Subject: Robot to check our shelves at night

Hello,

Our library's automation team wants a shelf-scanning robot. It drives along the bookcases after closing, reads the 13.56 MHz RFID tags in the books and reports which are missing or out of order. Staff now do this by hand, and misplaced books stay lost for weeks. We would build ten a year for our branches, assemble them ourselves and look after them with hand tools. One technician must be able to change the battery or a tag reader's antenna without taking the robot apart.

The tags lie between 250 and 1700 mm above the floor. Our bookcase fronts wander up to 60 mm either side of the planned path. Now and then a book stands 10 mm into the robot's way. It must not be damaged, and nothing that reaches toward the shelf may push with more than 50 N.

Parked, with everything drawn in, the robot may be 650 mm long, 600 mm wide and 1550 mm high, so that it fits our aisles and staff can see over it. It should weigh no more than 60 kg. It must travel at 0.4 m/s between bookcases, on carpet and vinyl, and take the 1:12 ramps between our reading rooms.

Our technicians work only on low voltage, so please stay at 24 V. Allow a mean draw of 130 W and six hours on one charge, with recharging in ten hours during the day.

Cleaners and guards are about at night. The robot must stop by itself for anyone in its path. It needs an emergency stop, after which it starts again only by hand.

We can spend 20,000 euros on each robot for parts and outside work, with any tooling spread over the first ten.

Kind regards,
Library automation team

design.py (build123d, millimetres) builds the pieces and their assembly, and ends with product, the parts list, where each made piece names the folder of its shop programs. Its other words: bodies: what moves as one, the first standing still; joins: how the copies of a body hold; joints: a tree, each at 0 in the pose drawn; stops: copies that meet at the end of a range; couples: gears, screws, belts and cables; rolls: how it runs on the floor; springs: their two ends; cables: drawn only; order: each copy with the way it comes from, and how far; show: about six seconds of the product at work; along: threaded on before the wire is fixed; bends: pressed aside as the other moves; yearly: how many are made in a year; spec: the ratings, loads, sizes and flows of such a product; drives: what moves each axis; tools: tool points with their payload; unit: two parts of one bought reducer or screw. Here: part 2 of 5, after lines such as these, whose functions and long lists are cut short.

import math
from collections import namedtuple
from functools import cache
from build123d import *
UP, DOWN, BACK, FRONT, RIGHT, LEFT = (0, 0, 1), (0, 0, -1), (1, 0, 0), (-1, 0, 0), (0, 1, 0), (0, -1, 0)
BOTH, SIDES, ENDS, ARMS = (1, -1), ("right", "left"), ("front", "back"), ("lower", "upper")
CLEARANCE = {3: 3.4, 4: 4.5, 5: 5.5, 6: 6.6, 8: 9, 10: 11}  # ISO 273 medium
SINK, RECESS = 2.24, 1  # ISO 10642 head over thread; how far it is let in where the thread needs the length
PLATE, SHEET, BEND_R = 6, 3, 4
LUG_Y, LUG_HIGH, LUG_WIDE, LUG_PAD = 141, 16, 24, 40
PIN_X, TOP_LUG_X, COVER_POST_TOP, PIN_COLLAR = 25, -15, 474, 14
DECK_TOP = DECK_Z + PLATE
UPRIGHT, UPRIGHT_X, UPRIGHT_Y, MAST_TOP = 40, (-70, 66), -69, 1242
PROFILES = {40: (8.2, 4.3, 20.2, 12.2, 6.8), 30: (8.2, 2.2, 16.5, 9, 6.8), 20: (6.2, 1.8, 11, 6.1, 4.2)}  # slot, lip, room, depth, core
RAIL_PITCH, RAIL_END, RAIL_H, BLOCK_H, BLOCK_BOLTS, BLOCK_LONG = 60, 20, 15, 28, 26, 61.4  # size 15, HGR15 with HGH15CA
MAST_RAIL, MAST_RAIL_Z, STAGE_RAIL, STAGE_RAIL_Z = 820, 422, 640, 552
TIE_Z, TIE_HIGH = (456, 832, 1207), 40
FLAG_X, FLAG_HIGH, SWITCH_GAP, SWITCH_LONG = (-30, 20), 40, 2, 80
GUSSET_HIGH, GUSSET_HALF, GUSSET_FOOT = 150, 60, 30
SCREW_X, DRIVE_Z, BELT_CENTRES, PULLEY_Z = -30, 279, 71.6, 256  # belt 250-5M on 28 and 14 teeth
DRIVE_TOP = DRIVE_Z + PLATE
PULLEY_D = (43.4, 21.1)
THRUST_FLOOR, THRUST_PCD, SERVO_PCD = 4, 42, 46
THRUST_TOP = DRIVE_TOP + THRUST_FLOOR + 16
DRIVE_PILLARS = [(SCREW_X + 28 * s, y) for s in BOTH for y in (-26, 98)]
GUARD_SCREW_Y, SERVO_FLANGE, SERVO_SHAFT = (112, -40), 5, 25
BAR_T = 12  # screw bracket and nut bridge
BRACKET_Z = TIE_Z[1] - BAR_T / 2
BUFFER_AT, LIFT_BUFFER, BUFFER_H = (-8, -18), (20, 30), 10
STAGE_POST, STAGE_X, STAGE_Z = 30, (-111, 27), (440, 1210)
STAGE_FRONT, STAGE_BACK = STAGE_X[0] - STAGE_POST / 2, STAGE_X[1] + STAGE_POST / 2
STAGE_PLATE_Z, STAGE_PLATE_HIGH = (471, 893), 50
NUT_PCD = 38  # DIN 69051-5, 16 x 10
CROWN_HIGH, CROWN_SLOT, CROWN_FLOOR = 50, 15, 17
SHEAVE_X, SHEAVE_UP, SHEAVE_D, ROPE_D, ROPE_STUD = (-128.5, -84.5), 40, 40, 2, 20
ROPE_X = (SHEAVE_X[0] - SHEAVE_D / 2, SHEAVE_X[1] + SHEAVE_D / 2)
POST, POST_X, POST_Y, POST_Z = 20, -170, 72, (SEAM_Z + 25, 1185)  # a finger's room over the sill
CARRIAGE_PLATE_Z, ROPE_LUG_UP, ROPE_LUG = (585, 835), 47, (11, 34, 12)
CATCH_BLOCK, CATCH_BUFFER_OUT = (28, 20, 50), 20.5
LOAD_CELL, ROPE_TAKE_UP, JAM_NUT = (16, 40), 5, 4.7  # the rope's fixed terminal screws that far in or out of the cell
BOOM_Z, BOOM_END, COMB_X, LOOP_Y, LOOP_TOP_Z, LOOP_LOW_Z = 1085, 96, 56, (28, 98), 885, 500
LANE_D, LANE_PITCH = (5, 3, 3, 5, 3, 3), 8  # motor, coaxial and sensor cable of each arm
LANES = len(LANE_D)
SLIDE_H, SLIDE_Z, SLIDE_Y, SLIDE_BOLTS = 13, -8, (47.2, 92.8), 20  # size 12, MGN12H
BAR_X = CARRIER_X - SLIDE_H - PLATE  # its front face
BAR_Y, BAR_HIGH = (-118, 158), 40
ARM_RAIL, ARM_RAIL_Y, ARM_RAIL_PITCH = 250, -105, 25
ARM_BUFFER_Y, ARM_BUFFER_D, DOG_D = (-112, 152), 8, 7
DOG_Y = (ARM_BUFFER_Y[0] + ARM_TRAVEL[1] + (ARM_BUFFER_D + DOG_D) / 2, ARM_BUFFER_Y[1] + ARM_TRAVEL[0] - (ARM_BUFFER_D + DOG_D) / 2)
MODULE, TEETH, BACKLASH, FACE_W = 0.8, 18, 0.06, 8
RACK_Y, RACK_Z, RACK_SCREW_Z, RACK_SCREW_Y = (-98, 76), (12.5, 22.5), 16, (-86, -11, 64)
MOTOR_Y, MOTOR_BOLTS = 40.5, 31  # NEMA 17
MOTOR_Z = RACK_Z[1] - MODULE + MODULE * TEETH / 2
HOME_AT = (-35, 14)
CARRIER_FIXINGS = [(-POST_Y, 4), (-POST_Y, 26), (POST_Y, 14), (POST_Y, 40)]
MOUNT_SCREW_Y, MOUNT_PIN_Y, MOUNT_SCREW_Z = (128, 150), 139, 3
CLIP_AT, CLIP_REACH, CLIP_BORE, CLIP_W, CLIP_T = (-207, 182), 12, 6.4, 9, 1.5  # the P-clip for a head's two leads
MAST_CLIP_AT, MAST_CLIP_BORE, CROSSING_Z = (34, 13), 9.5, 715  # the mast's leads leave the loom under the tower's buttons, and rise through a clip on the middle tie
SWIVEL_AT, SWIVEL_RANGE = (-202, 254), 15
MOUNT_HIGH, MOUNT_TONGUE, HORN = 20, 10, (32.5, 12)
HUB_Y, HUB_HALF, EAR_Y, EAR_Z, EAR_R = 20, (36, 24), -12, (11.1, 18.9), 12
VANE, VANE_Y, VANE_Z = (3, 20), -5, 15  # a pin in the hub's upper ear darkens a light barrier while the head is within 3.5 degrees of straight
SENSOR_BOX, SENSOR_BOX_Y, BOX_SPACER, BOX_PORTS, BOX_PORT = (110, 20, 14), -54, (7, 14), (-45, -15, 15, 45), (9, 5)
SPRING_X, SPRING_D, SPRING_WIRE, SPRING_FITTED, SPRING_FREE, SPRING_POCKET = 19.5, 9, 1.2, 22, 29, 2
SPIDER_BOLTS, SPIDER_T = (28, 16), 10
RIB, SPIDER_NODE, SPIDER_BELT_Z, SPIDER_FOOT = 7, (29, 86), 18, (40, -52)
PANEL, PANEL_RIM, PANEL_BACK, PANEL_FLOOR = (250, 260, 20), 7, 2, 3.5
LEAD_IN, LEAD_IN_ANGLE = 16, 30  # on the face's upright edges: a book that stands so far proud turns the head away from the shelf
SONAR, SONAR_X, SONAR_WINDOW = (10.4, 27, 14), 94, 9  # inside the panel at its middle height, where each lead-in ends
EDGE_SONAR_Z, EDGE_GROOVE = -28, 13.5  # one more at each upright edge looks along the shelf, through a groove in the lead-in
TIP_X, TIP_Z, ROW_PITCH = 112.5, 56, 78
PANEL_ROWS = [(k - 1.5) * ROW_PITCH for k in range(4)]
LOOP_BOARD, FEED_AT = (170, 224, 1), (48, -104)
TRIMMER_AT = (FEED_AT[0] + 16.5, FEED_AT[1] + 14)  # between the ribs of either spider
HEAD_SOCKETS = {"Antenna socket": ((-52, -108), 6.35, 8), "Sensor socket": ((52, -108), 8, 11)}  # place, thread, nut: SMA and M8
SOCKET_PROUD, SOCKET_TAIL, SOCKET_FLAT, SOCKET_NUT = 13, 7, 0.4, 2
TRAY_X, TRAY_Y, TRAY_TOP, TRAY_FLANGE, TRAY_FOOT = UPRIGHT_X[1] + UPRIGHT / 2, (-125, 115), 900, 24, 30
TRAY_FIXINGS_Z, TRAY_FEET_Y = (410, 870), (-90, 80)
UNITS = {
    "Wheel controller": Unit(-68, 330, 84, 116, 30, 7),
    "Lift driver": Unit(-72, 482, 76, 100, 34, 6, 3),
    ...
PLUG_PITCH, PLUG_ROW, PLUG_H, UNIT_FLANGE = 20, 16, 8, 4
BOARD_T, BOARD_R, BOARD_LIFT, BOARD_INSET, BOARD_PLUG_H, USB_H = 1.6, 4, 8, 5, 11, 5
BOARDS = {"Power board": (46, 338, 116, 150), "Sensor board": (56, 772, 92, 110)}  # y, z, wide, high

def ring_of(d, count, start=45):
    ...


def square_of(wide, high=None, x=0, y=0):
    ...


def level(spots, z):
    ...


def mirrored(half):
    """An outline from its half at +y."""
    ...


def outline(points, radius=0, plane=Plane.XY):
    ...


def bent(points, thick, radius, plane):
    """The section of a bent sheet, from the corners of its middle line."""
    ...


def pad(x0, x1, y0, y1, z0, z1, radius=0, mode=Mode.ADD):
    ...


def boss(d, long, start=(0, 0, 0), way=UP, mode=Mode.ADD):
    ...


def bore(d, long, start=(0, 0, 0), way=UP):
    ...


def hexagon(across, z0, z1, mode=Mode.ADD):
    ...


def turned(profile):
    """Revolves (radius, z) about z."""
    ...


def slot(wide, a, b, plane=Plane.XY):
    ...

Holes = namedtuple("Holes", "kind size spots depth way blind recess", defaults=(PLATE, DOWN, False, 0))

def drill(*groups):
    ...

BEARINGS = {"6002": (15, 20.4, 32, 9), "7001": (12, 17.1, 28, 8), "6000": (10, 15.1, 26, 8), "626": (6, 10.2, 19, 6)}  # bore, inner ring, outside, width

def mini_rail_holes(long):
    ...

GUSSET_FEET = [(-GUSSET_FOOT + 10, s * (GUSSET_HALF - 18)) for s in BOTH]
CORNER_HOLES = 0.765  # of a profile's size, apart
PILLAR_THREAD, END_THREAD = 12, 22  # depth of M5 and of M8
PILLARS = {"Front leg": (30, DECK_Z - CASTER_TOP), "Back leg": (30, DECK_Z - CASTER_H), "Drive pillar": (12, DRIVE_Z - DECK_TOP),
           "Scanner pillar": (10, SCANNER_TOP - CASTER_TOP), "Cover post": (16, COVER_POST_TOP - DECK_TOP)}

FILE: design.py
# ======================================================================== mast and lift drive

@cache
def profile_section(size):
    """A T-slot profile: slot 8 at 40 and 30, slot 6 at 20."""
    mouth, lip, room, deep, core = PROFILES[size]
    face, floor = size / 2, size / 2 - deep
    web = 1.1 if size == 20 else 1.6
    half = [(face + 1, mouth / 2), (face - lip, mouth / 2), (face - lip, room / 2), (room / 2 + web, room / 2), (floor, floor - web)]
    groove = outline(mirrored(half))
    with BuildSketch() as sketch:
        RectangleRounded(size, size, size / 10)
        Circle(core / 2, mode=Mode.SUBTRACT)
        with PolarLocations(0, 4):
            add(groove, mode=Mode.SUBTRACT)
        if size > 20:
            with GridLocations(size * CORNER_HOLES, size * CORNER_HOLES, 2, 2):
                Circle(size / 15, mode=Mode.SUBTRACT)
    return sketch.sketch


UPRIGHT_LONG, STAGE_LONG, POST_LONG = MAST_TOP - DECK_TOP, STAGE_Z[1] - STAGE_Z[0], POST_Z[1] - POST_Z[0]


def end_taps(long):
    return [Holes("tap", 8, [(0, 0, 0)], END_THREAD, UP), Holes("tap", 8, [(0, 0, long)], END_THREAD, DOWN)]


@cache
def make_upright():
    with BuildPart() as part:
        extrude(profile_section(UPRIGHT), UPRIGHT_LONG)
        drill(*end_taps(UPRIGHT_LONG))
    return part.part


GUSSET_TO_UPRIGHT = Holes("clear", 6, [(-SHEET, 0, z) for z in (50, GUSSET_HIGH - 18)], SHEET, BACK)
GUSSET_TO_DECK = Holes("clear", 6, level(GUSSET_FEET, SHEET), SHEET)


@cache
def make_gusset():
    with BuildPart() as part:
        extrude(bent([(-GUSSET_FOOT, SHEET / 2), (-SHEET / 2, SHEET / 2), (-SHEET / 2, GUSSET_HIGH)], SHEET, BEND_R, Plane.XZ), GUSSET_HALF, both=True)
        for s in BOTH:
            extrude(outline([(s * GUSSET_HALF, 28), (s * GUSSET_HALF, GUSSET_HIGH), (s * 18, GUSSET_HIGH)], 0, Plane.YZ), SHEET, FRONT, mode=Mode.SUBTRACT)
        drill(GUSSET_TO_UPRIGHT, GUSSET_TO_DECK)
    return part.part


def rail_stations(long):
    return range(RAIL_END, long, RAIL_PITCH)


def rail_holes(long):
    return Holes("clear", 4, [(0, RAIL_H - 5.3, z) for z in rail_stations(long)], RAIL_H, LEFT)


def rail_section(wide, high, play=0):
    """A profile rail across x, standing on y = 0, with a ball groove in each flank."""
    half = [(wide / 2, 0), (wide / 2, 0.5 * high), (wide / 2 - 1.2, 0.6 * high), (wide / 2 - 1.2, 0.7 * high), (wide / 2, 0.8 * high), (wide / 2, high + play)]
    return outline([(x + play, y) for x, y in half] + [(-x - play, y) for x, y in reversed(half)])


@cache
def lift_rail(long):
    with BuildPart() as part:
        extrude(rail_section(15, RAIL_H), long, UP)
        drill(rail_holes(long), Holes("flat", 7.5, rail_holes(long).spots, 6, RIGHT))
    return part.part


BLOCK_TAPS = Holes("tap", 4, [(x, BLOCK_H, z) for x, z in square_of(BLOCK_BOLTS)], 5, LEFT)


@cache
def lift_block():
    with BuildPart() as part:
        pad(-17, 17, 4.3, BLOCK_H, -19.7, 19.7)
        pad(-16.5, 16.5, 4.5, BLOCK_H - 1, -BLOCK_LONG / 2, BLOCK_LONG / 2)  # end caps with wipers
        extrude(rail_section(15, RAIL_H, 0.04), BLOCK_LONG, both=True, mode=Mode.SUBTRACT)
        drill(BLOCK_TAPS)
    return part.part


MAST_STRIP_W, STAGE_STRIP_W, STRIP_T = 20, 12, 4  # a mast strip fills its slot's room, and so centres the rail on the upright


def strip_taps(long):
    return Holes("tap", 4, [(0, 0, z) for z in rail_stations(long)], STRIP_T, LEFT)


def nut_strip(wide, long):
    with BuildPart() as part:
        pad(-wide / 2, wide / 2, -STRIP_T, 0, 0, long)
        drill(strip_taps(long))
    return part.part


@cache
def make_mast_nut_strip():
    return nut_strip(MAST_STRIP_W, MAST_RAIL)


@cache
def make_stage_nut_strip():
    return nut_strip(STAGE_STRIP_W, STAGE_RAIL)


TIE_TO_UPRIGHTS = Holes("clear", 6, [(x, s * 10, PLATE) for x in UPRIGHT_X for s in BOTH])
TIE_TO_BRACKET = Holes("clear", 5, [(x, 0, PLATE) for x in (-38, -4, 32)])
TIE_SWITCHES = Holes("fine", 12, [(-21, 3, PLATE), (13, -3, PLATE)])
TIE_CLIP = Holes("tap", 4, [(*MAST_CLIP_AT, PLATE)])
TIE_HOLES = [TIE_TO_UPRIGHTS, TIE_TO_BRACKET, TIE_SWITCHES, TIE_CLIP]


@cache
def make_cross_tie():
    with BuildPart() as part:
        pad(UPRIGHT_X[0] - 18, UPRIGHT_X[1] + 18, -TIE_HIGH / 2, TIE_HIGH / 2, 0, PLATE, 4)
        drill(*TIE_HOLES)
    return part.part


STAY_TO_UPRIGHTS = Holes("clear", 8, [(x, UPRIGHT_Y, PLATE) for x in UPRIGHT_X])
STAY_SOCKET, SOCKET_LONG = Holes("fine", 12, [(20, UPRIGHT_Y, PLATE)]), (14, 40)  # the tower's leads are unplugged here, through its open top
STAY_HOLES = [STAY_TO_UPRIGHTS, STAY_SOCKET, Holes("tap", 5, [(TOP_LUG_X, s * LUG_Y, PLATE) for s in BOTH])]


@cache
def make_top_stay():
    """It ties the uprights' heads, and reaches round the stage and the boom to both flanks of the tower."""
    a, b, tip, front = TOP_LUG_X - LUG_WIDE / 2, TOP_LUG_X + LUG_WIDE / 2, LUG_Y + 9, UPRIGHT_X[0] - UPRIGHT / 2
    near, far = UPRIGHT_Y - UPRIGHT / 2, UPRIGHT_Y + UPRIGHT / 2
    with BuildPart() as part:
        extrude(outline([(front, far), (front, near), (a, near), (a, -tip), (b, -tip), (b, near), (110, near), (134, far - 14), (134, 108), (112, 130), (b, 130), (b, tip), (a, tip),
                         (a, 112), (106, 112), (106, far)], 5), PLATE, UP)
        drill(*STAY_HOLES)
    return part.part


SPIGOT_D = 34
DRIVE_TO_PILLARS = Holes("clear", 5, [(x - SCREW_X, y, PLATE) for x, y in DRIVE_PILLARS])
DRIVE_PLATE_HOLES = [DRIVE_TO_PILLARS, Holes("tap", 4, level(ring_of(THRUST_PCD, 4), PLATE))]
SERVO_SPOTS = ring_of(SERVO_PCD, 4)
SERVO_HOLES, NUT_PLATE_TAPS = Holes("clear", 4, level(SERVO_SPOTS, SERVO_FLANGE), SERVO_FLANGE), Holes("tap", 4, level(SERVO_SPOTS, PLATE))
GUARD_FEET = [Holes("clear", 4, [(SCREW_X, y, 4)], 4) for y in GUARD_SCREW_Y]


@cache
def make_drive_plate():
    with BuildPart() as part:
        pad(-37, 37, -35, 107, 0, PLATE, 8)
        bore(SPIGOT_D + 0.2, PLATE)
        # the servo slides in slots to tension the belt
        for wide, (x, y) in [(30.4, (0, 0))] + [(CLEARANCE[4], spot) for spot in SERVO_SPOTS]:
            extrude(slot(wide, (x, BELT_CENTRES + y - 1.5), (x, BELT_CENTRES + y + 1.5)), PLATE, mode=Mode.SUBTRACT)
        drill(*DRIVE_PLATE_HOLES)
    return part.part


@cache
def make_servo_nut_plate():
    """It lies under the drive plate's slots, so that the belt is set from above. The servo lifts out with its pulley."""
    with BuildPart() as part:
        pad(-21, 21, -21, 21, 0, PLATE, 5)
        bore(28, PLATE)
        drill(NUT_PLATE_TAPS)
    return part.part


def guard(k):
    """One of the two parts of a wall round the four pillars, between the deck and the drive plate. They meet at the left pillars."""
    (x0, y0), (x1, y1), (d, high), out = min(DRIVE_PILLARS), max(DRIVE_PILLARS), PILLARS["Drive pillar"], BOTH[k]
    with BuildPart() as part:
        pad(SCREW_X - 10, SCREW_X + 10, (y1, y0)[k], GUARD_SCREW_Y[k] + out * 6, 0, GUARD_FEET[k].depth, 3)
        for r, mode in ((d / 2 + 2.3, Mode.ADD), (d / 2 + 0.3, Mode.SUBTRACT)):
            pad(x0 - r, x1 + r, y0 - r, y1 + r, 0, high - 0.5, r, mode)
        pad(x0 - d, x1 + d, y0 + out * 0.25, (y0 - d, y1 + d)[k], 0, high, mode=Mode.SUBTRACT)
        drill(GUARD_FEET[k])
    return part.part


@cache
def make_belt_guard():
    """It slides off to the right, and the belt after it."""
    return guard(0)


@cache
def make_guard_end():
    return guard(1)


THRUST_D, THRUST_LIP_D, THRUST_HIGH, SPIGOT_LONG = 52, 23, THRUST_TOP - DRIVE_TOP - 0.2, 4
SPANNER_D, SPANNER_TO = 27, 1.5  # room for a deep socket on the locknut
THRUST_HOLES = Holes("clear", 4, level(ring_of(THRUST_PCD, 4), THRUST_HIGH), THRUST_HIGH)
CAP_HOLES = Holes("clear", 4, level(ring_of(THRUST_PCD, 4), SHEET), SHEET)


@cache
def make_thrust_housing():
    seat, lip, spigot = BEARINGS["7001"][2] / 2, THRUST_LIP_D / 2, SPIGOT_D / 2
    with BuildPart() as part:
        turned([(lip, SPANNER_TO), (SPANNER_D / 2, SPANNER_TO), (SPANNER_D / 2, -SPIGOT_LONG), (spigot - 0.5, -SPIGOT_LONG), (spigot, 0.5 - SPIGOT_LONG), (spigot, 0), (THRUST_D / 2, 0), (THRUST_D / 2, THRUST_HIGH),
                (seat + 0.5, THRUST_HIGH), (seat, THRUST_HIGH - 0.5), (seat, THRUST_FLOOR), (lip, THRUST_FLOOR)])
        drill(THRUST_HOLES)
    return part.part


@cache
def make_thrust_cap():
    with BuildPart() as part:
        boss(THRUST_D + 2, SHEET)
        bore(THRUST_LIP_D, SHEET)
        drill(CAP_HOLES)
    return part.part


TOP_BEARING_Z = BRACKET_Z + BAR_T - BEARINGS["6000"][3]
LOCKNUT_Z = DRIVE_TOP + THRUST_FLOOR - 8
SET_SCREW_Z = PULLEY_Z + 17


@cache
def ball_screw():
    """Rolled 16 x 10 with machined ends; heights are from the floor."""
    top = BRACKET_Z + BAR_T
    with BuildPart() as part:
        turned([(0, PULLEY_Z - 1), (4.99, PULLEY_Z - 1), (4.99, LOCKNUT_Z - 3), (6, LOCKNUT_Z - 3), (6, THRUST_TOP), (8, THRUST_TOP), (8, TOP_BEARING_Z - 3), (7, TOP_BEARING_Z - 3),
                (7, TOP_BEARING_Z), (5, TOP_BEARING_Z), (5, top), (4.8, top), (4.8, top + 1.1), (5, top + 1.1), (5, top + 3), (0, top + 3)])
        pad(4.5, 6, -4, 4, PULLEY_Z - 1, LOCKNUT_Z - 3, mode=Mode.SUBTRACT)
    return part.part


NUT_SPOTS = [spot for k, spot in enumerate(ring_of(NUT_PCD, 8, 0)) if k % 4 != 2]
NUT_HOLES = Holes("tap", 5, level(NUT_SPOTS, 0), 10)


@cache
def ball_nut():
    with BuildPart() as part:
        boss(48, 10, way=DOWN)
        pad(-30, 30, -20, 20, -10, 0, mode=Mode.INTERSECT)
        boss(27.96, 47)
        bore(16.1, 57, (0, 0, -10))
        drill(NUT_HOLES)
    return part.part


@cache
def locknut():
    with BuildPart() as part:
        hexagon(17, 0, 7)
        boss(16.5, 8)
        bore(12, 8)
    return part.part


def pulley_tap(hub_d, shaft_d):
    return Holes("tap", 4, [(hub_d / 2, 0, SET_SCREW_Z - PULLEY_Z)], (hub_d - shaft_d) / 2 + 1, FRONT)


@cache
def pulley(d, hub_d, shaft_d, flange):
    with BuildPart() as part:
        turned([(shaft_d / 2, 0), (d / 2 + flange, 0), (d / 2 + flange, 1), (d / 2, 1), (d / 2, 12), (d / 2 + flange, 12), (d / 2 + flange, 13), (hub_d / 2, 13), (hub_d / 2, 21), (shaft_d / 2, 21)])
        drill(pulley_tap(hub_d, shaft_d))
    return part.part


# over the teeth, hub, bore, flange: the large one guides the belt, and the small one, with chamfers for flanges, is lowered into it
PULLEYS = [(PULLEY_D[0], 22, 10, 2.5), (PULLEY_D[1], 19, 8, -0.5)]


@cache
def belt():
    lean = math.asin((PULLEY_D[0] - PULLEY_D[1]) / 2 / BELT_CENTRES)
    with BuildPart() as part:
        with BuildSketch():
            for more, mode in ((2, Mode.ADD), (0, Mode.SUBTRACT)):
                big, small = (d / 2 + more for d in PULLEY_D)
                a, b = (big * math.cos(lean), big * math.sin(lean)), (small * math.cos(lean), BELT_CENTRES + small * math.sin(lean))
                with BuildLine():
                    Line(a, b)
                    ThreePointArc(b, (0, BELT_CENTRES + small), (-b[0], b[1]))
                    Line((-b[0], b[1]), (-a[0], a[1]))
                    ThreePointArc((-a[0], a[1]), (0, -big), a)
                make_face(mode=mode)
        extrude(amount=9, dir=UP)
    return part.part


SERVO_PLUG = (0, 28, 116)


@cache
def servo():
    with BuildPart() as part:
        pad(-20, 20, -20, 20, 0, 78, 3)
        pad(-19.5, 19.5, -19.5, 19.5, 78, 130, 6)  # brake and encoder
        boss(14, 9, SERVO_PLUG, LEFT)
        boss(30, 2.5, way=DOWN)
        bore(8.1, 60, (0, 0, -2.5))
        for x, y in square_of(40):  # the corners are cut away over the flange's holes
            pad(x - 8.3, x + 8.3, y - 8.3, y + 8.3, SERVO_FLANGE, 130, 4, Mode.SUBTRACT)
        drill(SERVO_HOLES)
    return part.part


@cache
def motor_shaft(d, out, inside):
    """It stands out along -z, with a flat toward +x."""
    with BuildPart() as part:
        boss(d - 0.02, out + inside, (0, 0, -out))
        pad(d / 2 - 0.5, d, -d, d, -out, -5, mode=Mode.SUBTRACT)
    return part.part


TIE_Y = UPRIGHT_Y - UPRIGHT / 2
BRACKET_HOLES = [Holes("tap", 6, [(*BUFFER_AT, BAR_T)], BAR_T), Holes("tap", 5, [(ROPE_X[1], 0, BAR_T)], BAR_T),
                 Holes("tap", 5, [(x, TIE_Y, BAR_T / 2) for x, _, _ in TIE_TO_BRACKET.spots], PILLAR_THREAD, RIGHT, True)]
BRACKET_SEAT = Holes("flat", BEARINGS["6000"][2], [(SCREW_X, 0, BAR_T)], BEARINGS["6000"][3] + 1)


@cache
def make_screw_bracket():
    with BuildPart() as part:
        extrude(outline([(-46, TIE_Y), (42, TIE_Y), (42, TIE_Y + 20), (4, -30), (4, 8), (-16, 20), (-42, 20), (-54, 9), (-74, 9), (-74, -9), (-46, -13)], 0), BAR_T, UP)
        fillet([e for e in part.edges().filter_by(Axis.Z) if e.center().Y > TIE_Y], 6)
        bore(20, BAR_T, (SCREW_X, 0, 0))
        drill(BRACKET_SEAT, *BRACKET_HOLES)  # the bearing floats a millimetre over the seat's floor
    return part.part


@cache
def rope_terminal():
    with BuildPart() as part:
        boss(5, ROPE_STUD, way=DOWN)
        hexagon(8, 0, 4)
        boss(5.5, 22)
    return part.part


CELL_STUD, CELL_TAP = 10, Holes("tap", 5, [(0, 0, LOAD_CELL[1])], ROPE_STUD - 3)


@cache
def load_cell():
    with BuildPart() as part:
        boss(*LOAD_CELL)
        hexagon(14, 0, LOAD_CELL[1], Mode.INTERSECT)
        boss(5, CELL_STUD, way=DOWN)
        drill(CELL_TAP)
    return part.part


# ======================================================================== stage and carriage

@cache
def make_stage_post():
    with BuildPart() as part:
        extrude(profile_section(STAGE_POST), STAGE_LONG)
        drill(*end_taps(STAGE_LONG))
    return part.part


STAGE_TO_POSTS = Holes("clear", 6, [(x, s * 13, PLATE) for x in STAGE_X for s in BOTH])
STAGE_TO_BLOCKS = Holes("clear", 4, [(u, v, 0) for x in UPRIGHT_X for u, v in square_of(BLOCK_BOLTS, x=x)], way=UP)
FLAG_HOLES = Holes("sunk", 4, [(FLAG_X[0] + 10, 0, PLATE), (FLAG_X[1] - 10, 0, PLATE)])
STAGE_PLATE_HOLES = [STAGE_TO_POSTS, STAGE_TO_BLOCKS, FLAG_HOLES._replace(kind="tap")]


@cache
def make_stage_plate():
    with BuildPart() as part:
        pad(STAGE_FRONT, UPRIGHT_X[1] + 18.5, -STAGE_PLATE_HIGH / 2, STAGE_PLATE_HIGH / 2, 0, PLATE, 3)
        drill(*STAGE_PLATE_HOLES)
    return part.part


@cache
def make_switch_flag():
    """The lift switches' only target: the ball nut and its bridge pass them at over twice their range."""
    with BuildPart() as part:
        pad(*FLAG_X, -FLAG_HIGH / 2, FLAG_HIGH / 2, 0, PLATE, 2)
        drill(FLAG_HOLES)
    return part.part


CATCH_TO_POST = Holes("clear", 6, [(-CATCH_BLOCK[0], 0, z) for z in (9, 29)], CATCH_BLOCK[0], BACK)
CATCH_TAP = Holes("tap", 6, [(-CATCH_BUFFER_OUT, 0, CATCH_BLOCK[2])], 8, DOWN, True)


@cache
def make_catch_block():
    """Under the rail's end, it carries the buffer that keeps the carriage on its rail when the rope is off."""
    with BuildPart() as part:
        Box(*CATCH_BLOCK, align=(Align.MAX, Align.CENTER, Align.MIN))
        drill(CATCH_TO_POST, CATCH_TAP)
    return part.part


BRIDGE_TO_POSTS = Holes("clear", 8, [(x, 0, 0) for x in STAGE_X], BAR_T, UP)
BRIDGE_TO_NUT = Holes("clear", 5, [(SCREW_X + x, y, BAR_T) for x, y in NUT_SPOTS], BAR_T)
BRIDGE_HOLES = [BRIDGE_TO_POSTS, BRIDGE_TO_NUT]


@cache
def make_nut_bridge():
    half = STAGE_POST / 2
    with BuildPart() as part:
        extrude(outline(mirrored([(STAGE_BACK, half), (SCREW_X + 24, 20), (SCREW_X - 24, 20), (STAGE_FRONT, half)]), 4), BAR_T, UP)
        bore(28.2, BAR_T, (SCREW_X, 0, 0))
        drill(*BRIDGE_HOLES)
    return part.part


CROWN_SEAT_Z, CROWN_CHEEK = 9, (STAGE_POST - CROWN_SLOT) / 2
CROWN_TO_POSTS = Holes("clear", 8, [(x, 0, CROWN_SEAT_Z) for x in STAGE_X], CROWN_SEAT_Z)
CROWN_COUNTERBORES = Holes("flat", 14, [(x, 0, CROWN_HIGH) for x in STAGE_X], CROWN_HIGH - CROWN_SEAT_Z)
CROWN_ROPE_HOLE = Holes("plain", 10, [(ROPE_X[1], 0, CROWN_FLOOR)], CROWN_FLOOR)  # it passes the rope's terminal
CROWN_AXLES = Holes("clear", 6, [(x, -STAGE_POST / 2, SHEAVE_UP) for x in SHEAVE_X], CROWN_CHEEK, RIGHT)
CROWN_AXLE_TAPS = Holes("tap", 6, [(x, STAGE_POST / 2, SHEAVE_UP) for x in SHEAVE_X], CROWN_CHEEK, LEFT)
CROWN_WEB, KEEPER_SCREW_X = 11, (-32, -8)
CROWN_KEEPER_TAPS = Holes("tap", 4, [(x, 0, CROWN_HIGH) for x in KEEPER_SCREW_X], CROWN_WEB)


def crown_slot():
    return slot(CROWN_SLOT, (SHEAVE_X[0] - SHEAVE_D / 2, 0), (ROPE_X[1] + 2, 0), Plane.XY.offset(CROWN_FLOOR))


@cache
def make_crown():
    nose = SHEAVE_X[0] - 10
    with BuildPart() as part:
        extrude(outline([(STAGE_FRONT, 0), (STAGE_BACK, 0), (STAGE_BACK, CROWN_HIGH), (nose, CROWN_HIGH), (nose, SHEAVE_UP - 8)], 2, Plane.XZ), STAGE_POST / 2, both=True)
        extrude(outline([(-44, CROWN_WEB), (12, CROWN_WEB), (12, CROWN_HIGH - CROWN_WEB), (-44, CROWN_HIGH - CROWN_WEB)], 8, Plane.XZ), STAGE_POST / 2, both=True, mode=Mode.SUBTRACT)
        extrude(crown_slot(), CROWN_HIGH, mode=Mode.SUBTRACT)
        drill(CROWN_COUNTERBORES, CROWN_TO_POSTS, CROWN_ROPE_HOLE, CROWN_AXLES, CROWN_AXLE_TAPS, CROWN_KEEPER_TAPS)
    return part.part


SHEAVE_OD, SHEAVE_W, SHEAVE_LIP_D, GROOVE_W = 43, CROWN_SLOT - 1.4, 16, 2.5  # the rope finds no room beside it
SHEAVE_SEAT, SHEAVE_SEAT_Z = BEARINGS["626"][2] + 0.03, -BEARINGS["626"][3] / 2  # a gap for retaining compound
SPACER = (6.2, 9.5, (CROWN_SLOT - BEARINGS["626"][3]) / 2)  # bore, outside, length


@cache
def make_sheave():
    root = (SHEAVE_D - ROPE_D + GROOVE_W) / 2
    with BuildPart() as part:
        Cylinder(SHEAVE_OD / 2, SHEAVE_W)
        revolve(slot(GROOVE_W, (root, 0), (SHEAVE_OD, 0), Plane.XZ), Axis.Z, mode=Mode.SUBTRACT)
        bore(SHEAVE_LIP_D, SHEAVE_W, (0, 0, -SHEAVE_W / 2))
        bore(SHEAVE_SEAT, SHEAVE_W, (0, 0, SHEAVE_SEAT_Z))
        chamfer(part.faces().sort_by(Axis.Z)[-1].inner_wires()[0].edges(), 0.5)
    return part.part


KEEPER_GAP, KEEPER_T, KEEPER_W = 0.7, 6, 16
KEEPER_HOLES = Holes("clear", 4, [(x, 0, CROWN_HIGH + KEEPER_T) for x in KEEPER_SCREW_X], KEEPER_T)


@cache
def make_rope_keeper():
    """It follows both sheaves' rims closer than the rope is thick, so that a slack rope stays in its grooves."""
    axles, room = [(x, SHEAVE_UP) for x in SHEAVE_X], SHEAVE_OD + 2 * KEEPER_GAP
    with BuildPart() as part:
        extrude(slot(room + 2 * KEEPER_T, *axles, Plane.XZ), KEEPER_W / 2, both=True)
        pad(SHEAVE_X[1], KEEPER_SCREW_X[1] + 7, -KEEPER_W / 2, KEEPER_W / 2, CROWN_HIGH, CROWN_HIGH + KEEPER_T)
        extrude(slot(room, *axles, Plane.XZ), KEEPER_W, both=True, mode=Mode.SUBTRACT)
        pad(SHEAVE_X[0] - room, 0, -KEEPER_W, KEEPER_W, 0, SHEAVE_UP - 4, mode=Mode.SUBTRACT)
        pad(SHEAVE_X[0], 0, -KEEPER_W, KEEPER_W, 0, CROWN_HIGH, mode=Mode.SUBTRACT)
        drill(KEEPER_HOLES)
    return part.part


@cache
def make_sheave_spacer():
    with BuildPart() as part:
        boss(SPACER[1], SPACER[2])
        bore(SPACER[0], SPACER[2])
    return part.part


@cache
def make_carriage_post():
    with BuildPart() as part:
        extrude(profile_section(POST), POST_LONG)
    return part.part


CARRIAGE_TO_POSTS = Holes("clear", 5, level(square_of(2 * POST_Y, 20), PLATE))
CARRIAGE_TO_BLOCK = Holes("clear", 4, level(square_of(BLOCK_BOLTS), 0), way=UP)
CARRIAGE_TO_LUG = Holes("clear", 4, [(s * 11, ROPE_LUG_UP, 0) for s in BOTH], way=UP)
GUIDE_Y, GUIDE_BOLTS, GUIDE_REACH = 30, 52, 32  # its eyes stand ahead of the posts and of the cover
CARRIAGE_PLATE_HOLES = [CARRIAGE_TO_POSTS, CARRIAGE_TO_BLOCK, CARRIAGE_TO_LUG, Holes("tap", 4, [(GUIDE_Y + s * GUIDE_BOLTS / 2, 0, PLATE) for s in BOTH])]


@cache
def make_carriage_plate():
    end, top = POST_Y + POST / 2, ROPE_LUG_UP + 7
    with BuildPart() as part:
        extrude(outline([(-end, -19), (end, -19), (end, 19), (26, 19), (18, top), (-18, top), (-26, 19), (-end, 19)], 3), PLATE, UP)
        drill(*CARRIAGE_PLATE_HOLES)
    return part.part


ROPE_LUG_HOLES = [Holes("tap", 4, [(0, y, 0) for y, _, _ in CARRIAGE_TO_LUG.spots], ROPE_LUG[0], BACK), Holes("clear", 5, [(ROPE_LUG[0] / 2, 0, ROPE_LUG[2] / 2)], ROPE_LUG[2])]


@cache
def make_rope_lug():
    deep, wide, high = ROPE_LUG
    with BuildPart() as part:
        Box(deep, wide, high, align=(Align.MIN, Align.CENTER, Align.CENTER))
        drill(*ROPE_LUG_HOLES)
    return part.part


COMB_BOLTS = LANES * LANE_PITCH + 10
BOOM_TO_POST = Holes("sunk", 5, [(POST_X, s * 14, 0) for s in BOTH], way=UP, recess=RECESS)
BOOM_HOLES = [BOOM_TO_POST, Holes("tap", 4, [(COMB_X + s * COMB_BOLTS / 2, 0, PLATE) for s in BOTH])]


@cache
def make_cable_boom():
    with BuildPart() as part:
        extrude(outline(mirrored([(BOOM_END, 7), (POST_X + 40, 7), (POST_X + POST / 2, 24), (POST_X - POST / 2 + 1, 24)]), 3), PLATE, UP)
        drill(*BOOM_HOLES)
    return part.part


def lanes(count):
    return [(k - (count - 1) / 2) * LANE_PITCH for k in range(count)]


COMB_HIGH, COMB_MOUTH = 14, 0.75
COMB_REACH = LOOP_Y[1] - POST_Y - POST / 2 - PLATE
BOOM_COMB_HOLES = Holes("clear", 4, [(s * COMB_BOLTS / 2, PLATE, COMB_HIGH / 2) for s in BOTH], way=LEFT)
GUIDE_HOLES = Holes("clear", 4, [(s * GUIDE_BOLTS / 2, PLATE, COMB_HIGH / 2) for s in BOTH], way=LEFT)
LOOP_COMB_HOLES = Holes("clear", 3, [(TRAY_X - COMB_X - PLATE, y, COMB_HIGH / 2) for y in (14, 30)], way=BACK)


def eyes(sizes, y):
    """A row of eyes along x that grip their cables. Each cable is pressed in from +y, with its plugs on."""
    for x, d in zip(lanes(len(sizes)), sizes):
        neck = COMB_MOUTH * d / 2
        bore(d, COMB_HIGH, (x, y, 0))
        extrude(outline([(x + s * wide, y + out) for s in BOTH for wide, out in ((neck, 0), (neck, 3.5), (d / 2 + 0.5, 6))[::s]]), COMB_HIGH, UP, mode=Mode.SUBTRACT)


def comb(sizes, reach, screws):
    """Its foot lies on y = 0."""
    half = len(sizes) * LANE_PITCH / 2 + 1
    pad(screws.spots[1][0] - 5, screws.spots[0][0] + 5, 0, PLATE, 0, COMB_HIGH, 1)
    pad(-half, half, 1, reach + 5, 0, COMB_HIGH)
    eyes(sizes, reach)
    drill(screws)


@cache
def make_boom_comb():
    with BuildPart() as part:
        comb(LANE_D, COMB_REACH, BOOM_COMB_HOLES)
    return part.part


@cache
def make_cable_guide():
    with BuildPart() as part:
        comb(LANE_D[1:], GUIDE_REACH, GUIDE_HOLES)
    return part.part


@cache
def make_loop_comb():
    face = TRAY_X - COMB_X
    with BuildPart() as part:
        pad(-LANES * LANE_PITCH / 2 - 2, face, -8, 5, 0, COMB_HIGH, 1)
        pad(face - PLATE, face, -8, 36, 0, COMB_HIGH, 1)
        eyes(LANE_D, 0)
        drill(LOOP_COMB_HOLES)
    return part.part


# ======================================================================== arms (plates lie with x across the robot, y up, z toward its back)

CARRIER_TO_POSTS = Holes("sunk", 5, level(CARRIER_FIXINGS, 0), way=UP, recess=RECESS)
CARRIER_TO_MOTOR = Holes("sunk", 3, level(square_of(MOTOR_BOLTS, x=MOTOR_Y, y=MOTOR_Z), 0), way=UP)
CARRIER_TO_SLIDES = Holes("sunk", 3, [(u, v, PLATE) for y in SLIDE_Y for u, v in square_of(SLIDE_BOLTS, x=y, y=SLIDE_Z)], recess=RECESS)
CARRIER_DOGS = Holes("tap", 4, [(y, SLIDE_Z, 0) for y in DOG_Y], way=UP)
CARRIER_HOME = Holes("fine", 8, [(*HOME_AT, PLATE)])
CARRIER_HOLES = [CARRIER_TO_POSTS, CARRIER_TO_MOTOR, CARRIER_TO_SLIDES, CARRIER_DOGS, CARRIER_HOME, Holes("ream", 22, [(MOTOR_Y, MOTOR_Z, PLATE)])]


@cache
def make_arm_carrier():
    end, low, high, lobe, ear = POST_Y + POST / 2, -24, BAR_HIGH / 2 + 1, MOTOR_Z + 22, CARRIER_FIXINGS[1][1] + 10
    with BuildPart() as part:
        extrude(outline([(-end, low), (DOG_Y[1] + 7, low), (DOG_Y[1] + 7, 10), (end, high), (end, lobe), (MOTOR_Y - 22, lobe), (MOTOR_Y - 22, high), (POST + 2 - end, high),
                         (POST + 2 - end, ear), (-end, ear)], 4.5), PLATE, UP)
        drill(*CARRIER_HOLES)
    return part.part


ARM_RAIL_HOLES = mini_rail_holes(ARM_RAIL)
BAR_TO_RACK = Holes("clear", 3, [(y, RACK_SCREW_Z, 0) for y in RACK_SCREW_Y], way=UP)
BAR_BUFFERS = Holes("tap", 5, [(y, SLIDE_Z, PLATE) for y in ARM_BUFFER_Y])

BAR_HOLES = [BAR_TO_RACK, BAR_BUFFERS, Holes("tap", 3, [(ARM_RAIL_Y + s, SLIDE_Z, PLATE) for _, _, s in ARM_RAIL_HOLES.spots]),
             Holes("tap", 4, [(y, MOUNT_SCREW_Z, PLATE) for y in MOUNT_SCREW_Y]), Holes("ream", 3.98, [(MOUNT_PIN_Y, MOUNT_SCREW_Z, PLATE)])]


@cache
def make_arm_bar():
    with BuildPart() as part:
        pad(*BAR_Y, -BAR_HIGH / 2, BAR_HIGH / 2, 0, PLATE, 2)
        drill(*BAR_HOLES)
    return part.part


SLIDE_TAPS = Holes("tap", 3, [(x, SLIDE_H, z) for x, z in square_of(SLIDE_BOLTS)], 3.5, LEFT)


@cache
def mini_rail(long):
    with BuildPart() as part:
        extrude(rail_section(12, 8), long, UP)
        drill(mini_rail_holes(long), Holes("flat", 6, mini_rail_holes(long).spots, 5, RIGHT))
    return part.part


@cache
def mini_block():
    with BuildPart() as part:
        pad(-13.5, 13.5, 3, SLIDE_H, -16.2, 16.2)
        pad(-13, 13, 3.2, SLIDE_H - 0.5, -22.7, 22.7)
        extrude(rail_section(12, 8, 0.03), 25, both=True, mode=Mode.SUBTRACT)
        drill(SLIDE_TAPS)
    return part.part


STEPPER_TAPS = Holes("tap", 3, level(square_of(MOTOR_BOLTS), 0), 4.5, UP)
STEPPER_LONG, STEPPER_SHAFT = 58, 24


@cache
def stepper():
    with BuildPart() as part:
        Box(42, 42, STEPPER_LONG, align=(Align.CENTER, Align.CENTER, Align.MIN))
        chamfer(part.edges().filter_by(Axis.Z), 3)
        boss(21.97, 2, way=DOWN)
        bore(5.1, 40, (0, 0, -2))
        drill(STEPPER_TAPS)
    return part.part


PRESSURE_ANGLE = math.radians(20)
PINION_HUB, PINION_BORE = (12, 7), 5
PINION_TAP = Holes("tap", 3, [(PINION_HUB[0] / 2, 0, FACE_W + 3)], PINION_HUB[0] / 2, FRONT)


@cache
def make_pinion():
    pitch_r = MODULE * TEETH / 2
    base, root, tip = pitch_r * math.cos(PRESSURE_ANGLE), pitch_r - 1.25 * MODULE, pitch_r + MODULE
    involute = lambda a: math.tan(a) - a
    half = lambda r: (math.pi * MODULE / 2 - BACKLASH) / (2 * pitch_r) + involute(PRESSURE_ANGLE) - involute(math.acos(min(base / r, 1)))
    flank = [(r * math.cos(half(r)), r * math.sin(half(r))) for r in (base + (tip - base) * (k / 4) ** 1.5 for k in range(5))]
    foot = ((root - 0.3) * math.cos(half(base)), (root - 0.3) * math.sin(half(base)))
    with BuildSketch() as tooth:
        with BuildLine() as side:
            Polyline((foot[0], 0), foot, flank[0])
            Spline(*flank)
            Line(flank[-1], (tip, 0))
            mirror(side.line, Plane.XZ)
        make_face()
    with BuildPart() as part:
        with BuildSketch():
            Circle(root)
            with PolarLocations(0, TEETH):
                add(tooth.sketch)
        extrude(amount=FACE_W, dir=UP)
        boss(PINION_HUB[0], PINION_HUB[1], (0, 0, FACE_W))
        bore(PINION_BORE, FACE_W + PINION_HUB[1])
        drill(PINION_TAP)
    return part.part


RACK_PITCH = math.pi * MODULE
RACK_GAPS = [y for k in range(-70, 30) if RACK_Y[0] + RACK_PITCH < (y := MOTOR_Y + k * RACK_PITCH) < RACK_Y[1] - RACK_PITCH]
RACK_TAPS = Holes("tap", 3, [(y, RACK_SCREW_Z, 0) for y in RACK_SCREW_Y], FACE_W, UP)


@cache
def make_rack():
    line = RACK_Z[1] - MODULE
    half = lambda up: RACK_PITCH / 4 + BACKLASH / 2 + up * math.tan(PRESSURE_ANGLE)
    teeth = [(y + s * half(up), line + up) for y in RACK_GAPS for s, up in ((-1, MODULE), (-1, -1.25 * MODULE), (1, -1.25 * MODULE), (1, MODULE))]
    with BuildPart() as part:
        extrude(outline([(RACK_Y[1], RACK_Z[1]), (RACK_Y[1], RACK_Z[0]), (RACK_Y[0], RACK_Z[0]), (RACK_Y[0], RACK_Z[1])] + teeth), FACE_W, UP)
        drill(RACK_TAPS)
    return part.part


# ======================================================================== heads

TONGUE_X = BAR_X - SWIVEL_AT[0]
WING_Y = HUB_Y + 2 * SPRING_POCKET - SPRING_FITTED
MOUNT_TO_BAR = Holes("clear", 4, [(TONGUE_X - MOUNT_TONGUE, y - SWIVEL_AT[1], MOUNT_SCREW_Z) for y in MOUNT_SCREW_Y], MOUNT_TONGUE, BACK)
MOUNT_MIDDLE = CLIP_AT[0] - SWIVEL_AT[0]
BOX_SCREWS = [(MOUNT_MIDDLE, SENSOR_BOX_Y + s * 5) for s in BOTH]
BARRIER_SCREWS = [(-8.5, y) for y in (-31, -38)]
MOUNT_HOLES = [MOUNT_TO_BAR, Holes("ream", 4.02, [(TONGUE_X - MOUNT_TONGUE, MOUNT_PIN_Y - SWIVEL_AT[1], MOUNT_SCREW_Z)], MOUNT_TONGUE, BACK),
               Holes("ream", 8, [(0, 0, MOUNT_HIGH / 2)], MOUNT_HIGH), Holes("flat", SPRING_D + 1, [(s * SPRING_X, WING_Y, 0) for s in BOTH], SPRING_POCKET, LEFT),
               Holes("tap", 4, level([(MOUNT_MIDDLE, CLIP_AT[1] - SWIVEL_AT[1])] + BOX_SCREWS, MOUNT_HIGH / 2), MOUNT_HIGH),
               Holes("tap", 3, level(BARRIER_SCREWS, MOUNT_HIGH / 2), 7, DOWN, True)]


@cache
def make_head_mount():
    back, start, past_bar = TONGUE_X - MOUNT_TONGUE, MOUNT_SCREW_Y[0] - 8 - SWIVEL_AT[1], BAR_Y[1] + 6 - SWIVEL_AT[1]
    horn_x, horn_y = HORN  # the horns meet the hub at 15 degrees
    with BuildPart() as part:
        with BuildSketch(Plane.XY.offset(-MOUNT_HIGH / 2)) as plan:
            Polygon((back, start), (TONGUE_X, start), (TONGUE_X, past_bar), (3, past_bar + 12), (3, -26), (horn_x, -8), (horn_x, horn_y), (horn_x - 3, horn_y), (horn_x - 3, WING_Y),
                    (3 - horn_x, WING_Y), (3 - horn_x, horn_y), (-horn_x, horn_y), (-horn_x, -8), (back, -20), align=None)
            Circle(9)
            fillet([v for v in plan.vertices() if abs(v.Y - WING_Y) < 0.01], 3.2)
            fillet([v for v in plan.vertices() if past_bar - 1 < v.Y < -5], 8)
        extrude(amount=MOUNT_HIGH, dir=UP)
        drill(*MOUNT_HOLES)
    return part.part


HEAD_HUB_HOLES = [Holes("ream", 6, [(0, 0, EAR_Z[1])], EAR_Z[1] - EAR_Z[0]), Holes("tap", 5, [(0, 0, -EAR_Z[1])], EAR_Z[1] - EAR_Z[0], UP),
                  Holes("tap", 4, [(x, HUB_Y, z) for x, z in square_of(2 * SPIDER_BOLTS[0], 2 * SPIDER_BOLTS[1])], way=RIGHT),
                  Holes("flat", SPRING_D + 1, [(s * SPRING_X, HUB_Y, 0) for s in BOTH], SPRING_POCKET, RIGHT)]
VANE_SEAT = Holes("ream", VANE[0] - 0.02, [(0, EAR_Y, VANE_Z)], VANE_Y - EAR_Y, RIGHT)


@cache
def make_head_hub():
    (wide, high), face = HUB_HALF, Plane.XZ.offset(-HUB_Y)
    with BuildPart() as part:
        extrude(outline([(-wide, -high), (wide, -high), (wide, high), (-wide, high)], 4, face), PLATE, RIGHT)
        for s in BOTH:
            extrude(outline([(-EAR_R, s * EAR_Z[0]), (EAR_R, s * EAR_Z[0]), (EAR_R, s * EAR_Z[1]), (-EAR_R, s * EAR_Z[1])], 0, face), HUB_Y - EAR_Y, LEFT)
        drill(*HEAD_HUB_HOLES, VANE_SEAT)
    return part.part


BARRIER_HOLES = Holes("clear", 3, level(BARRIER_SCREWS, MOUNT_HIGH / 2 + SHEET), SHEET)
BARRIER_LEAD = (0, -35, VANE_Z)


@cache
def light_barrier():
    """A fork that the vane swings through, on a foot with two holes."""
    low, tip = MOUNT_HIGH / 2, VANE_Y - VANE[1]
    with BuildPart() as part:
        pad(-3, 3, BARRIER_LEAD[1], tip + 7, low, 2 * VANE_Z - low)
        pad(-3, 3, tip - 2, tip + 7, VANE_Z - 3, VANE_Z + 3, mode=Mode.SUBTRACT)
        pad(-12, 0, BARRIER_SCREWS[1][1] - 3.5, BARRIER_SCREWS[0][1] + 3.5, low, low + SHEET, 1)
        drill(BARRIER_HOLES)
    return part.part


BOX_Z = MOUNT_HIGH / 2 + BOX_SPACER[1]
BOX_HOLES = Holes("clear", 4, level(BOX_SCREWS, BOX_Z + SENSOR_BOX[2]), SENSOR_BOX[2])
BOX_PORT_Y, BOX_PORT_Z = SENSOR_BOX_Y + SENSOR_BOX[1] / 2 + BOX_PORT[1], BOX_Z + SENSOR_BOX[2] / 2


@cache
def sensor_box():
    """Its four sockets face the antenna."""
    long, wide, high = SENSOR_BOX
    with BuildPart() as part:
        pad(-long / 2, long / 2, SENSOR_BOX_Y - wide / 2, SENSOR_BOX_Y + wide / 2, BOX_Z, BOX_Z + high, 3)
        for x in BOX_PORTS:
            boss(*BOX_PORT, (x, BOX_PORT_Y, BOX_PORT_Z), LEFT)
        drill(BOX_HOLES)
    return part.part


@cache
def swivel_bush():
    with BuildPart() as part:
        turned([(3.02, -8), (3.8, -8), (4.03, -7.5), (4.03, 0), (6, 0), (6, 1), (3.02, 1)])
    return part.part


SHOULDER_LONG = sum(EAR_Z)


@cache
def shoulder_screw():
    with BuildPart() as part:
        turned([(0, -SHOULDER_LONG - 9.5), (2.5, -SHOULDER_LONG - 9.5), (2.5, -SHOULDER_LONG), (2.99, -SHOULDER_LONG), (2.99, 0), (5, 0), (5, 4.5), (0, 4.5)])
        hexagon(3, 2, 4.5, Mode.SUBTRACT)
    return part.part


@cache
def make_centring_spring():
    with BuildPart() as part:
        boss(SPRING_D, SPRING_FITTED)
        bore(SPRING_D - 2 * SPRING_WIRE, SPRING_FITTED)
    return part.part


SPIDER_TO_HUB = Holes("sunk", 4, level(square_of(2 * SPIDER_BOLTS[0], 2 * SPIDER_BOLTS[1]), 0), SPIDER_T, UP)
SPIDER_TIPS = Holes("clear", 4, [(s * TIP_X, TIP_Z + k * ROW_PITCH, SPIDER_T) for s in BOTH for k in (0, 1)], SPIDER_T)
SPIDER_HOLES = [SPIDER_TO_HUB, SPIDER_TIPS]


@cache
def make_spider():
    low_tip, high_tip = (TIP_X, TIP_Z), (TIP_X, TIP_Z + ROW_PITCH)
    belt_x = SPIDER_FOOT[0] + (TIP_X - SPIDER_FOOT[0]) * (SPIDER_BELT_Z - SPIDER_FOOT[1]) / (TIP_Z - SPIDER_FOOT[1])
    ribs = [(SPIDER_NODE, high_tip), (SPIDER_NODE, low_tip), (SPIDER_NODE, (0, SPIDER_NODE[1])), (SPIDER_NODE, (SPIDER_NODE[0], 0)), (low_tip, SPIDER_FOOT),
            ((belt_x, SPIDER_BELT_Z), (0, SPIDER_BELT_Z)), (SPIDER_FOOT, (SPIDER_BOLTS[0], -SPIDER_BOLTS[1])), (SPIDER_FOOT, (0, SPIDER_FOOT[1]))]
    with BuildPart() as part:
        with BuildSketch():
            RectangleRounded(2 * HUB_HALF[0], 2 * HUB_HALF[1], 4)
            for s in BOTH:
                for a, b in ribs:
                    SlotCenterPoint((s * (a[0] + b[0]) / 2, (a[1] + b[1]) / 2), (s * b[0], b[1]), RIB)
            with Locations(*[spot[:2] for spot in SPIDER_TIPS.spots]):
                Circle(RIB)
        extrude(amount=SPIDER_T)
        drill(*SPIDER_HOLES)
    return part.part


PANEL_SPOTS = [(s * TIP_X, z) for z in PANEL_ROWS for s in BOTH]
LEDGE_Z = PANEL[2] - PANEL_BACK
TRAY_TAPS = Holes("tap", 4, level(PANEL_SPOTS, LEDGE_Z), LEDGE_Z)
BACK_HOLES = Holes("clear", 4, level(PANEL_SPOTS, PANEL_BACK), PANEL_BACK)
SONAR_WINDOWS = Holes("plain", SONAR_WINDOW, [(s * SONAR_X, 0, 0) for s in BOTH], PANEL_FLOOR, UP)
WELL_X, LEAD_IN_X = SONAR_X + SONAR[0] / 2 + 0.3, PANEL[0] / 2 - LEAD_IN / math.tan(math.radians(LEAD_IN_ANGLE))


@cache
def make_antenna_tray():
    x, y = PANEL[0] / 2, PANEL[1] / 2
    with BuildPart() as part:
        pad(-x, x, -y, y, 0, PANEL[2], 3)
        pad(PANEL_RIM - x, x - PANEL_RIM, PANEL_RIM - y, y - PANEL_RIM, LEDGE_Z, PANEL[2], 4.5, Mode.SUBTRACT)
        pad(-WELL_X, WELL_X, PANEL_RIM + 5 - y, y - PANEL_RIM - 5, PANEL_FLOOR, LEDGE_Z, 7, Mode.SUBTRACT)
        for s in BOTH:
            extrude(outline([(s * LEAD_IN_X, 0), (s * x, 0), (s * x, LEAD_IN)], 0, Plane.XZ), y, both=True, mode=Mode.SUBTRACT)
            extrude(slot(SONAR_WINDOW, (s * WELL_X, EDGE_SONAR_Z), (s * x, EDGE_SONAR_Z)), EDGE_GROOVE, mode=Mode.SUBTRACT)
        drill(TRAY_TAPS, SONAR_WINDOWS)
    return part.part


@cache
def sonar():
    """It looks along -z; the collar round its transducer sits in the panel's window."""
    with BuildPart() as part:
        Box(*SONAR, align=(Align.CENTER, Align.CENTER, Align.MIN))
        boss(SONAR_WINDOW - 0.3, 2, way=DOWN)
    return part.part


def flatted(d, x=0, y=0):
    """A socket's neck, with the flat that keeps it from turning."""
    with BuildSketch() as sketch:
        with Locations((x, y)):
            Circle(d / 2)
        with Locations((x, y + d - SOCKET_FLAT)):
            Rectangle(d, d, mode=Mode.SUBTRACT)
    return sketch.sketch


@cache
def bulkhead(name):
    """Its collar lies under z = 0, inside the antenna's back."""
    _, d, across = HEAD_SOCKETS[name]
    with BuildPart() as part:
        extrude(flatted(d), PANEL_BACK + SOCKET_PROUD)
        hexagon(across, -SHEET, 0)
        boss(d - 2, SOCKET_TAIL, way=DOWN)
    return part.part


@cache
def make_antenna_back():
    x, y = PANEL[0] / 2 - PANEL_RIM - 0.3, PANEL[1] / 2 - PANEL_RIM - 0.3
    with BuildPart() as part:
        pad(-x, x, -y, y, 0, PANEL_BACK, 4.5)
        for spot, d, _ in HEAD_SOCKETS.values():
            extrude(flatted(d + 0.2, *spot), PANEL_BACK, mode=Mode.SUBTRACT)
        bore(5, PANEL_BACK, (*TRIMMER_AT, 0))
        drill(BACK_HOLES)
    return part.part


@cache
def make_antenna_board():
    with BuildPart() as part:
        pad(-LOOP_BOARD[0] / 2, LOOP_BOARD[0] / 2, -LOOP_BOARD[1] / 2, LOOP_BOARD[1] / 2, 0, LOOP_BOARD[2], BOARD_R)
    return part.part


# ======================================================================== electronics

def unit_holes(name):
    unit = UNITS[name]
    return Holes("clear", 3, [(unit.aside, s * (unit.high / 2 + 6), UNIT_FLANGE) for s in BOTH], UNIT_FLANGE)


def board_holes(name):
    _, _, wide, high = BOARDS[name]
    rows = (1, 0, -1) if high > 120 else BOTH
    return Holes("plain", 3.2, [(s * (wide / 2 - BOARD_INSET), t * (high / 2 - BOARD_INSET), BOARD_T) for s in BOTH for t in rows], BOARD_T)


def unit_plug(name, k):
    """The plugs stand in rows up the unit's outer side."""
    unit = UNITS[name]
    rows = math.ceil(unit.plugs / ((unit.high - 14) // PLUG_PITCH + 1))
    in_row = math.ceil(unit.plugs / rows)
    return math.copysign(1, unit.y) * (unit.wide / 2 - 9 - k // in_row * PLUG_ROW), (k % in_row - (in_row - 1) / 2) * PLUG_PITCH, unit.deep + PLUG_H


TRAY_TO_UPRIGHT = Holes("clear", 6, [(SHEET, UPRIGHT_Y, z - DECK_TOP) for z in TRAY_FIXINGS_Z], SHEET, FRONT)
TRAY_TO_DECK = Holes("clear", 6, [(TRAY_FOOT - 10, y, SHEET) for y in TRAY_FEET_Y], SHEET)
TRAY_HOLES = [TRAY_TO_UPRIGHT, TRAY_TO_DECK,
              Holes("tap", 3, [(SHEET, unit.y + u, unit.z + v - DECK_TOP) for name, unit in UNITS.items() for u, v, _ in unit_holes(name).spots]
                    + [(SHEET, LOOP_Y[0] + y, LOOP_TOP_Z - DECK_TOP) for _, y, _ in LOOP_COMB_HOLES.spots], SHEET, FRONT),
              Holes("tap", 3, [(SHEET, y + u, z + v - DECK_TOP) for name, (y, z, _, _) in BOARDS.items() for u, v, _ in board_holes(name).spots], SHEET, FRONT)]


@cache
def make_electronics_tray():
    mid, (left, right), start, top = SHEET / 2, TRAY_Y, 16, TRAY_TOP - DECK_TOP
    with BuildPart() as part:
        extrude(bent([(TRAY_FLANGE, left + mid), (mid, left + mid), (mid, right - mid), (TRAY_FLANGE, right - mid)], SHEET, BEND_R, Plane.XY.offset(start)), top - start, UP)
        extrude(bent([(TRAY_FOOT, mid), (mid, mid), (mid, start + 5)], SHEET, BEND_R, Plane.XZ.offset(-left - 14)), right - left - 28, RIGHT)
        drill(*TRAY_HOLES)
    return part.part


@cache
def boxed_unit(name):
    unit = UNITS[name]
    with BuildPart() as part:
        pad(-unit.wide / 2, unit.wide / 2, -unit.high / 2 - 11, unit.high / 2 + 11, 0, UNIT_FLANGE, 2)
        pad(-unit.wide / 2, unit.wide / 2, -unit.high / 2, unit.high / 2, UNIT_FLANGE, unit.deep, 3)
        for k in range(unit.plugs):
            x, y, z = unit_plug(name, k)
            pad(x - 5, x + 5, y - 7, y + 7, unit.deep, z)
        drill(unit_holes(name))
    return part.part


def board(name):
    _, _, wide, high = BOARDS[name]
    with BuildPart() as part:
        pad(-wide / 2, wide / 2, -high / 2, high / 2, 0, BOARD_T, BOARD_R)
        drill(board_holes(name))
    return part.part


@cache
def make_power_board():
    return board("Power board")


@cache
def make_sensor_board():
    return board("Sensor board")


# ======================================================================== covers

def blended(ring, reaches):
    """A ring's corners, each with the points where its rounding begins and ends."""
    ring = [Vector(p) for p in ring]
    corners = [(p + (before - p).normalized() * reach, p, p + (after - p).normalized() * reach) for before, p, after, reach in zip(ring, ring[1:], ring[2:], reaches)]
    return [ring[0], *[p for corner in corners for p in corner], ring[-1]]
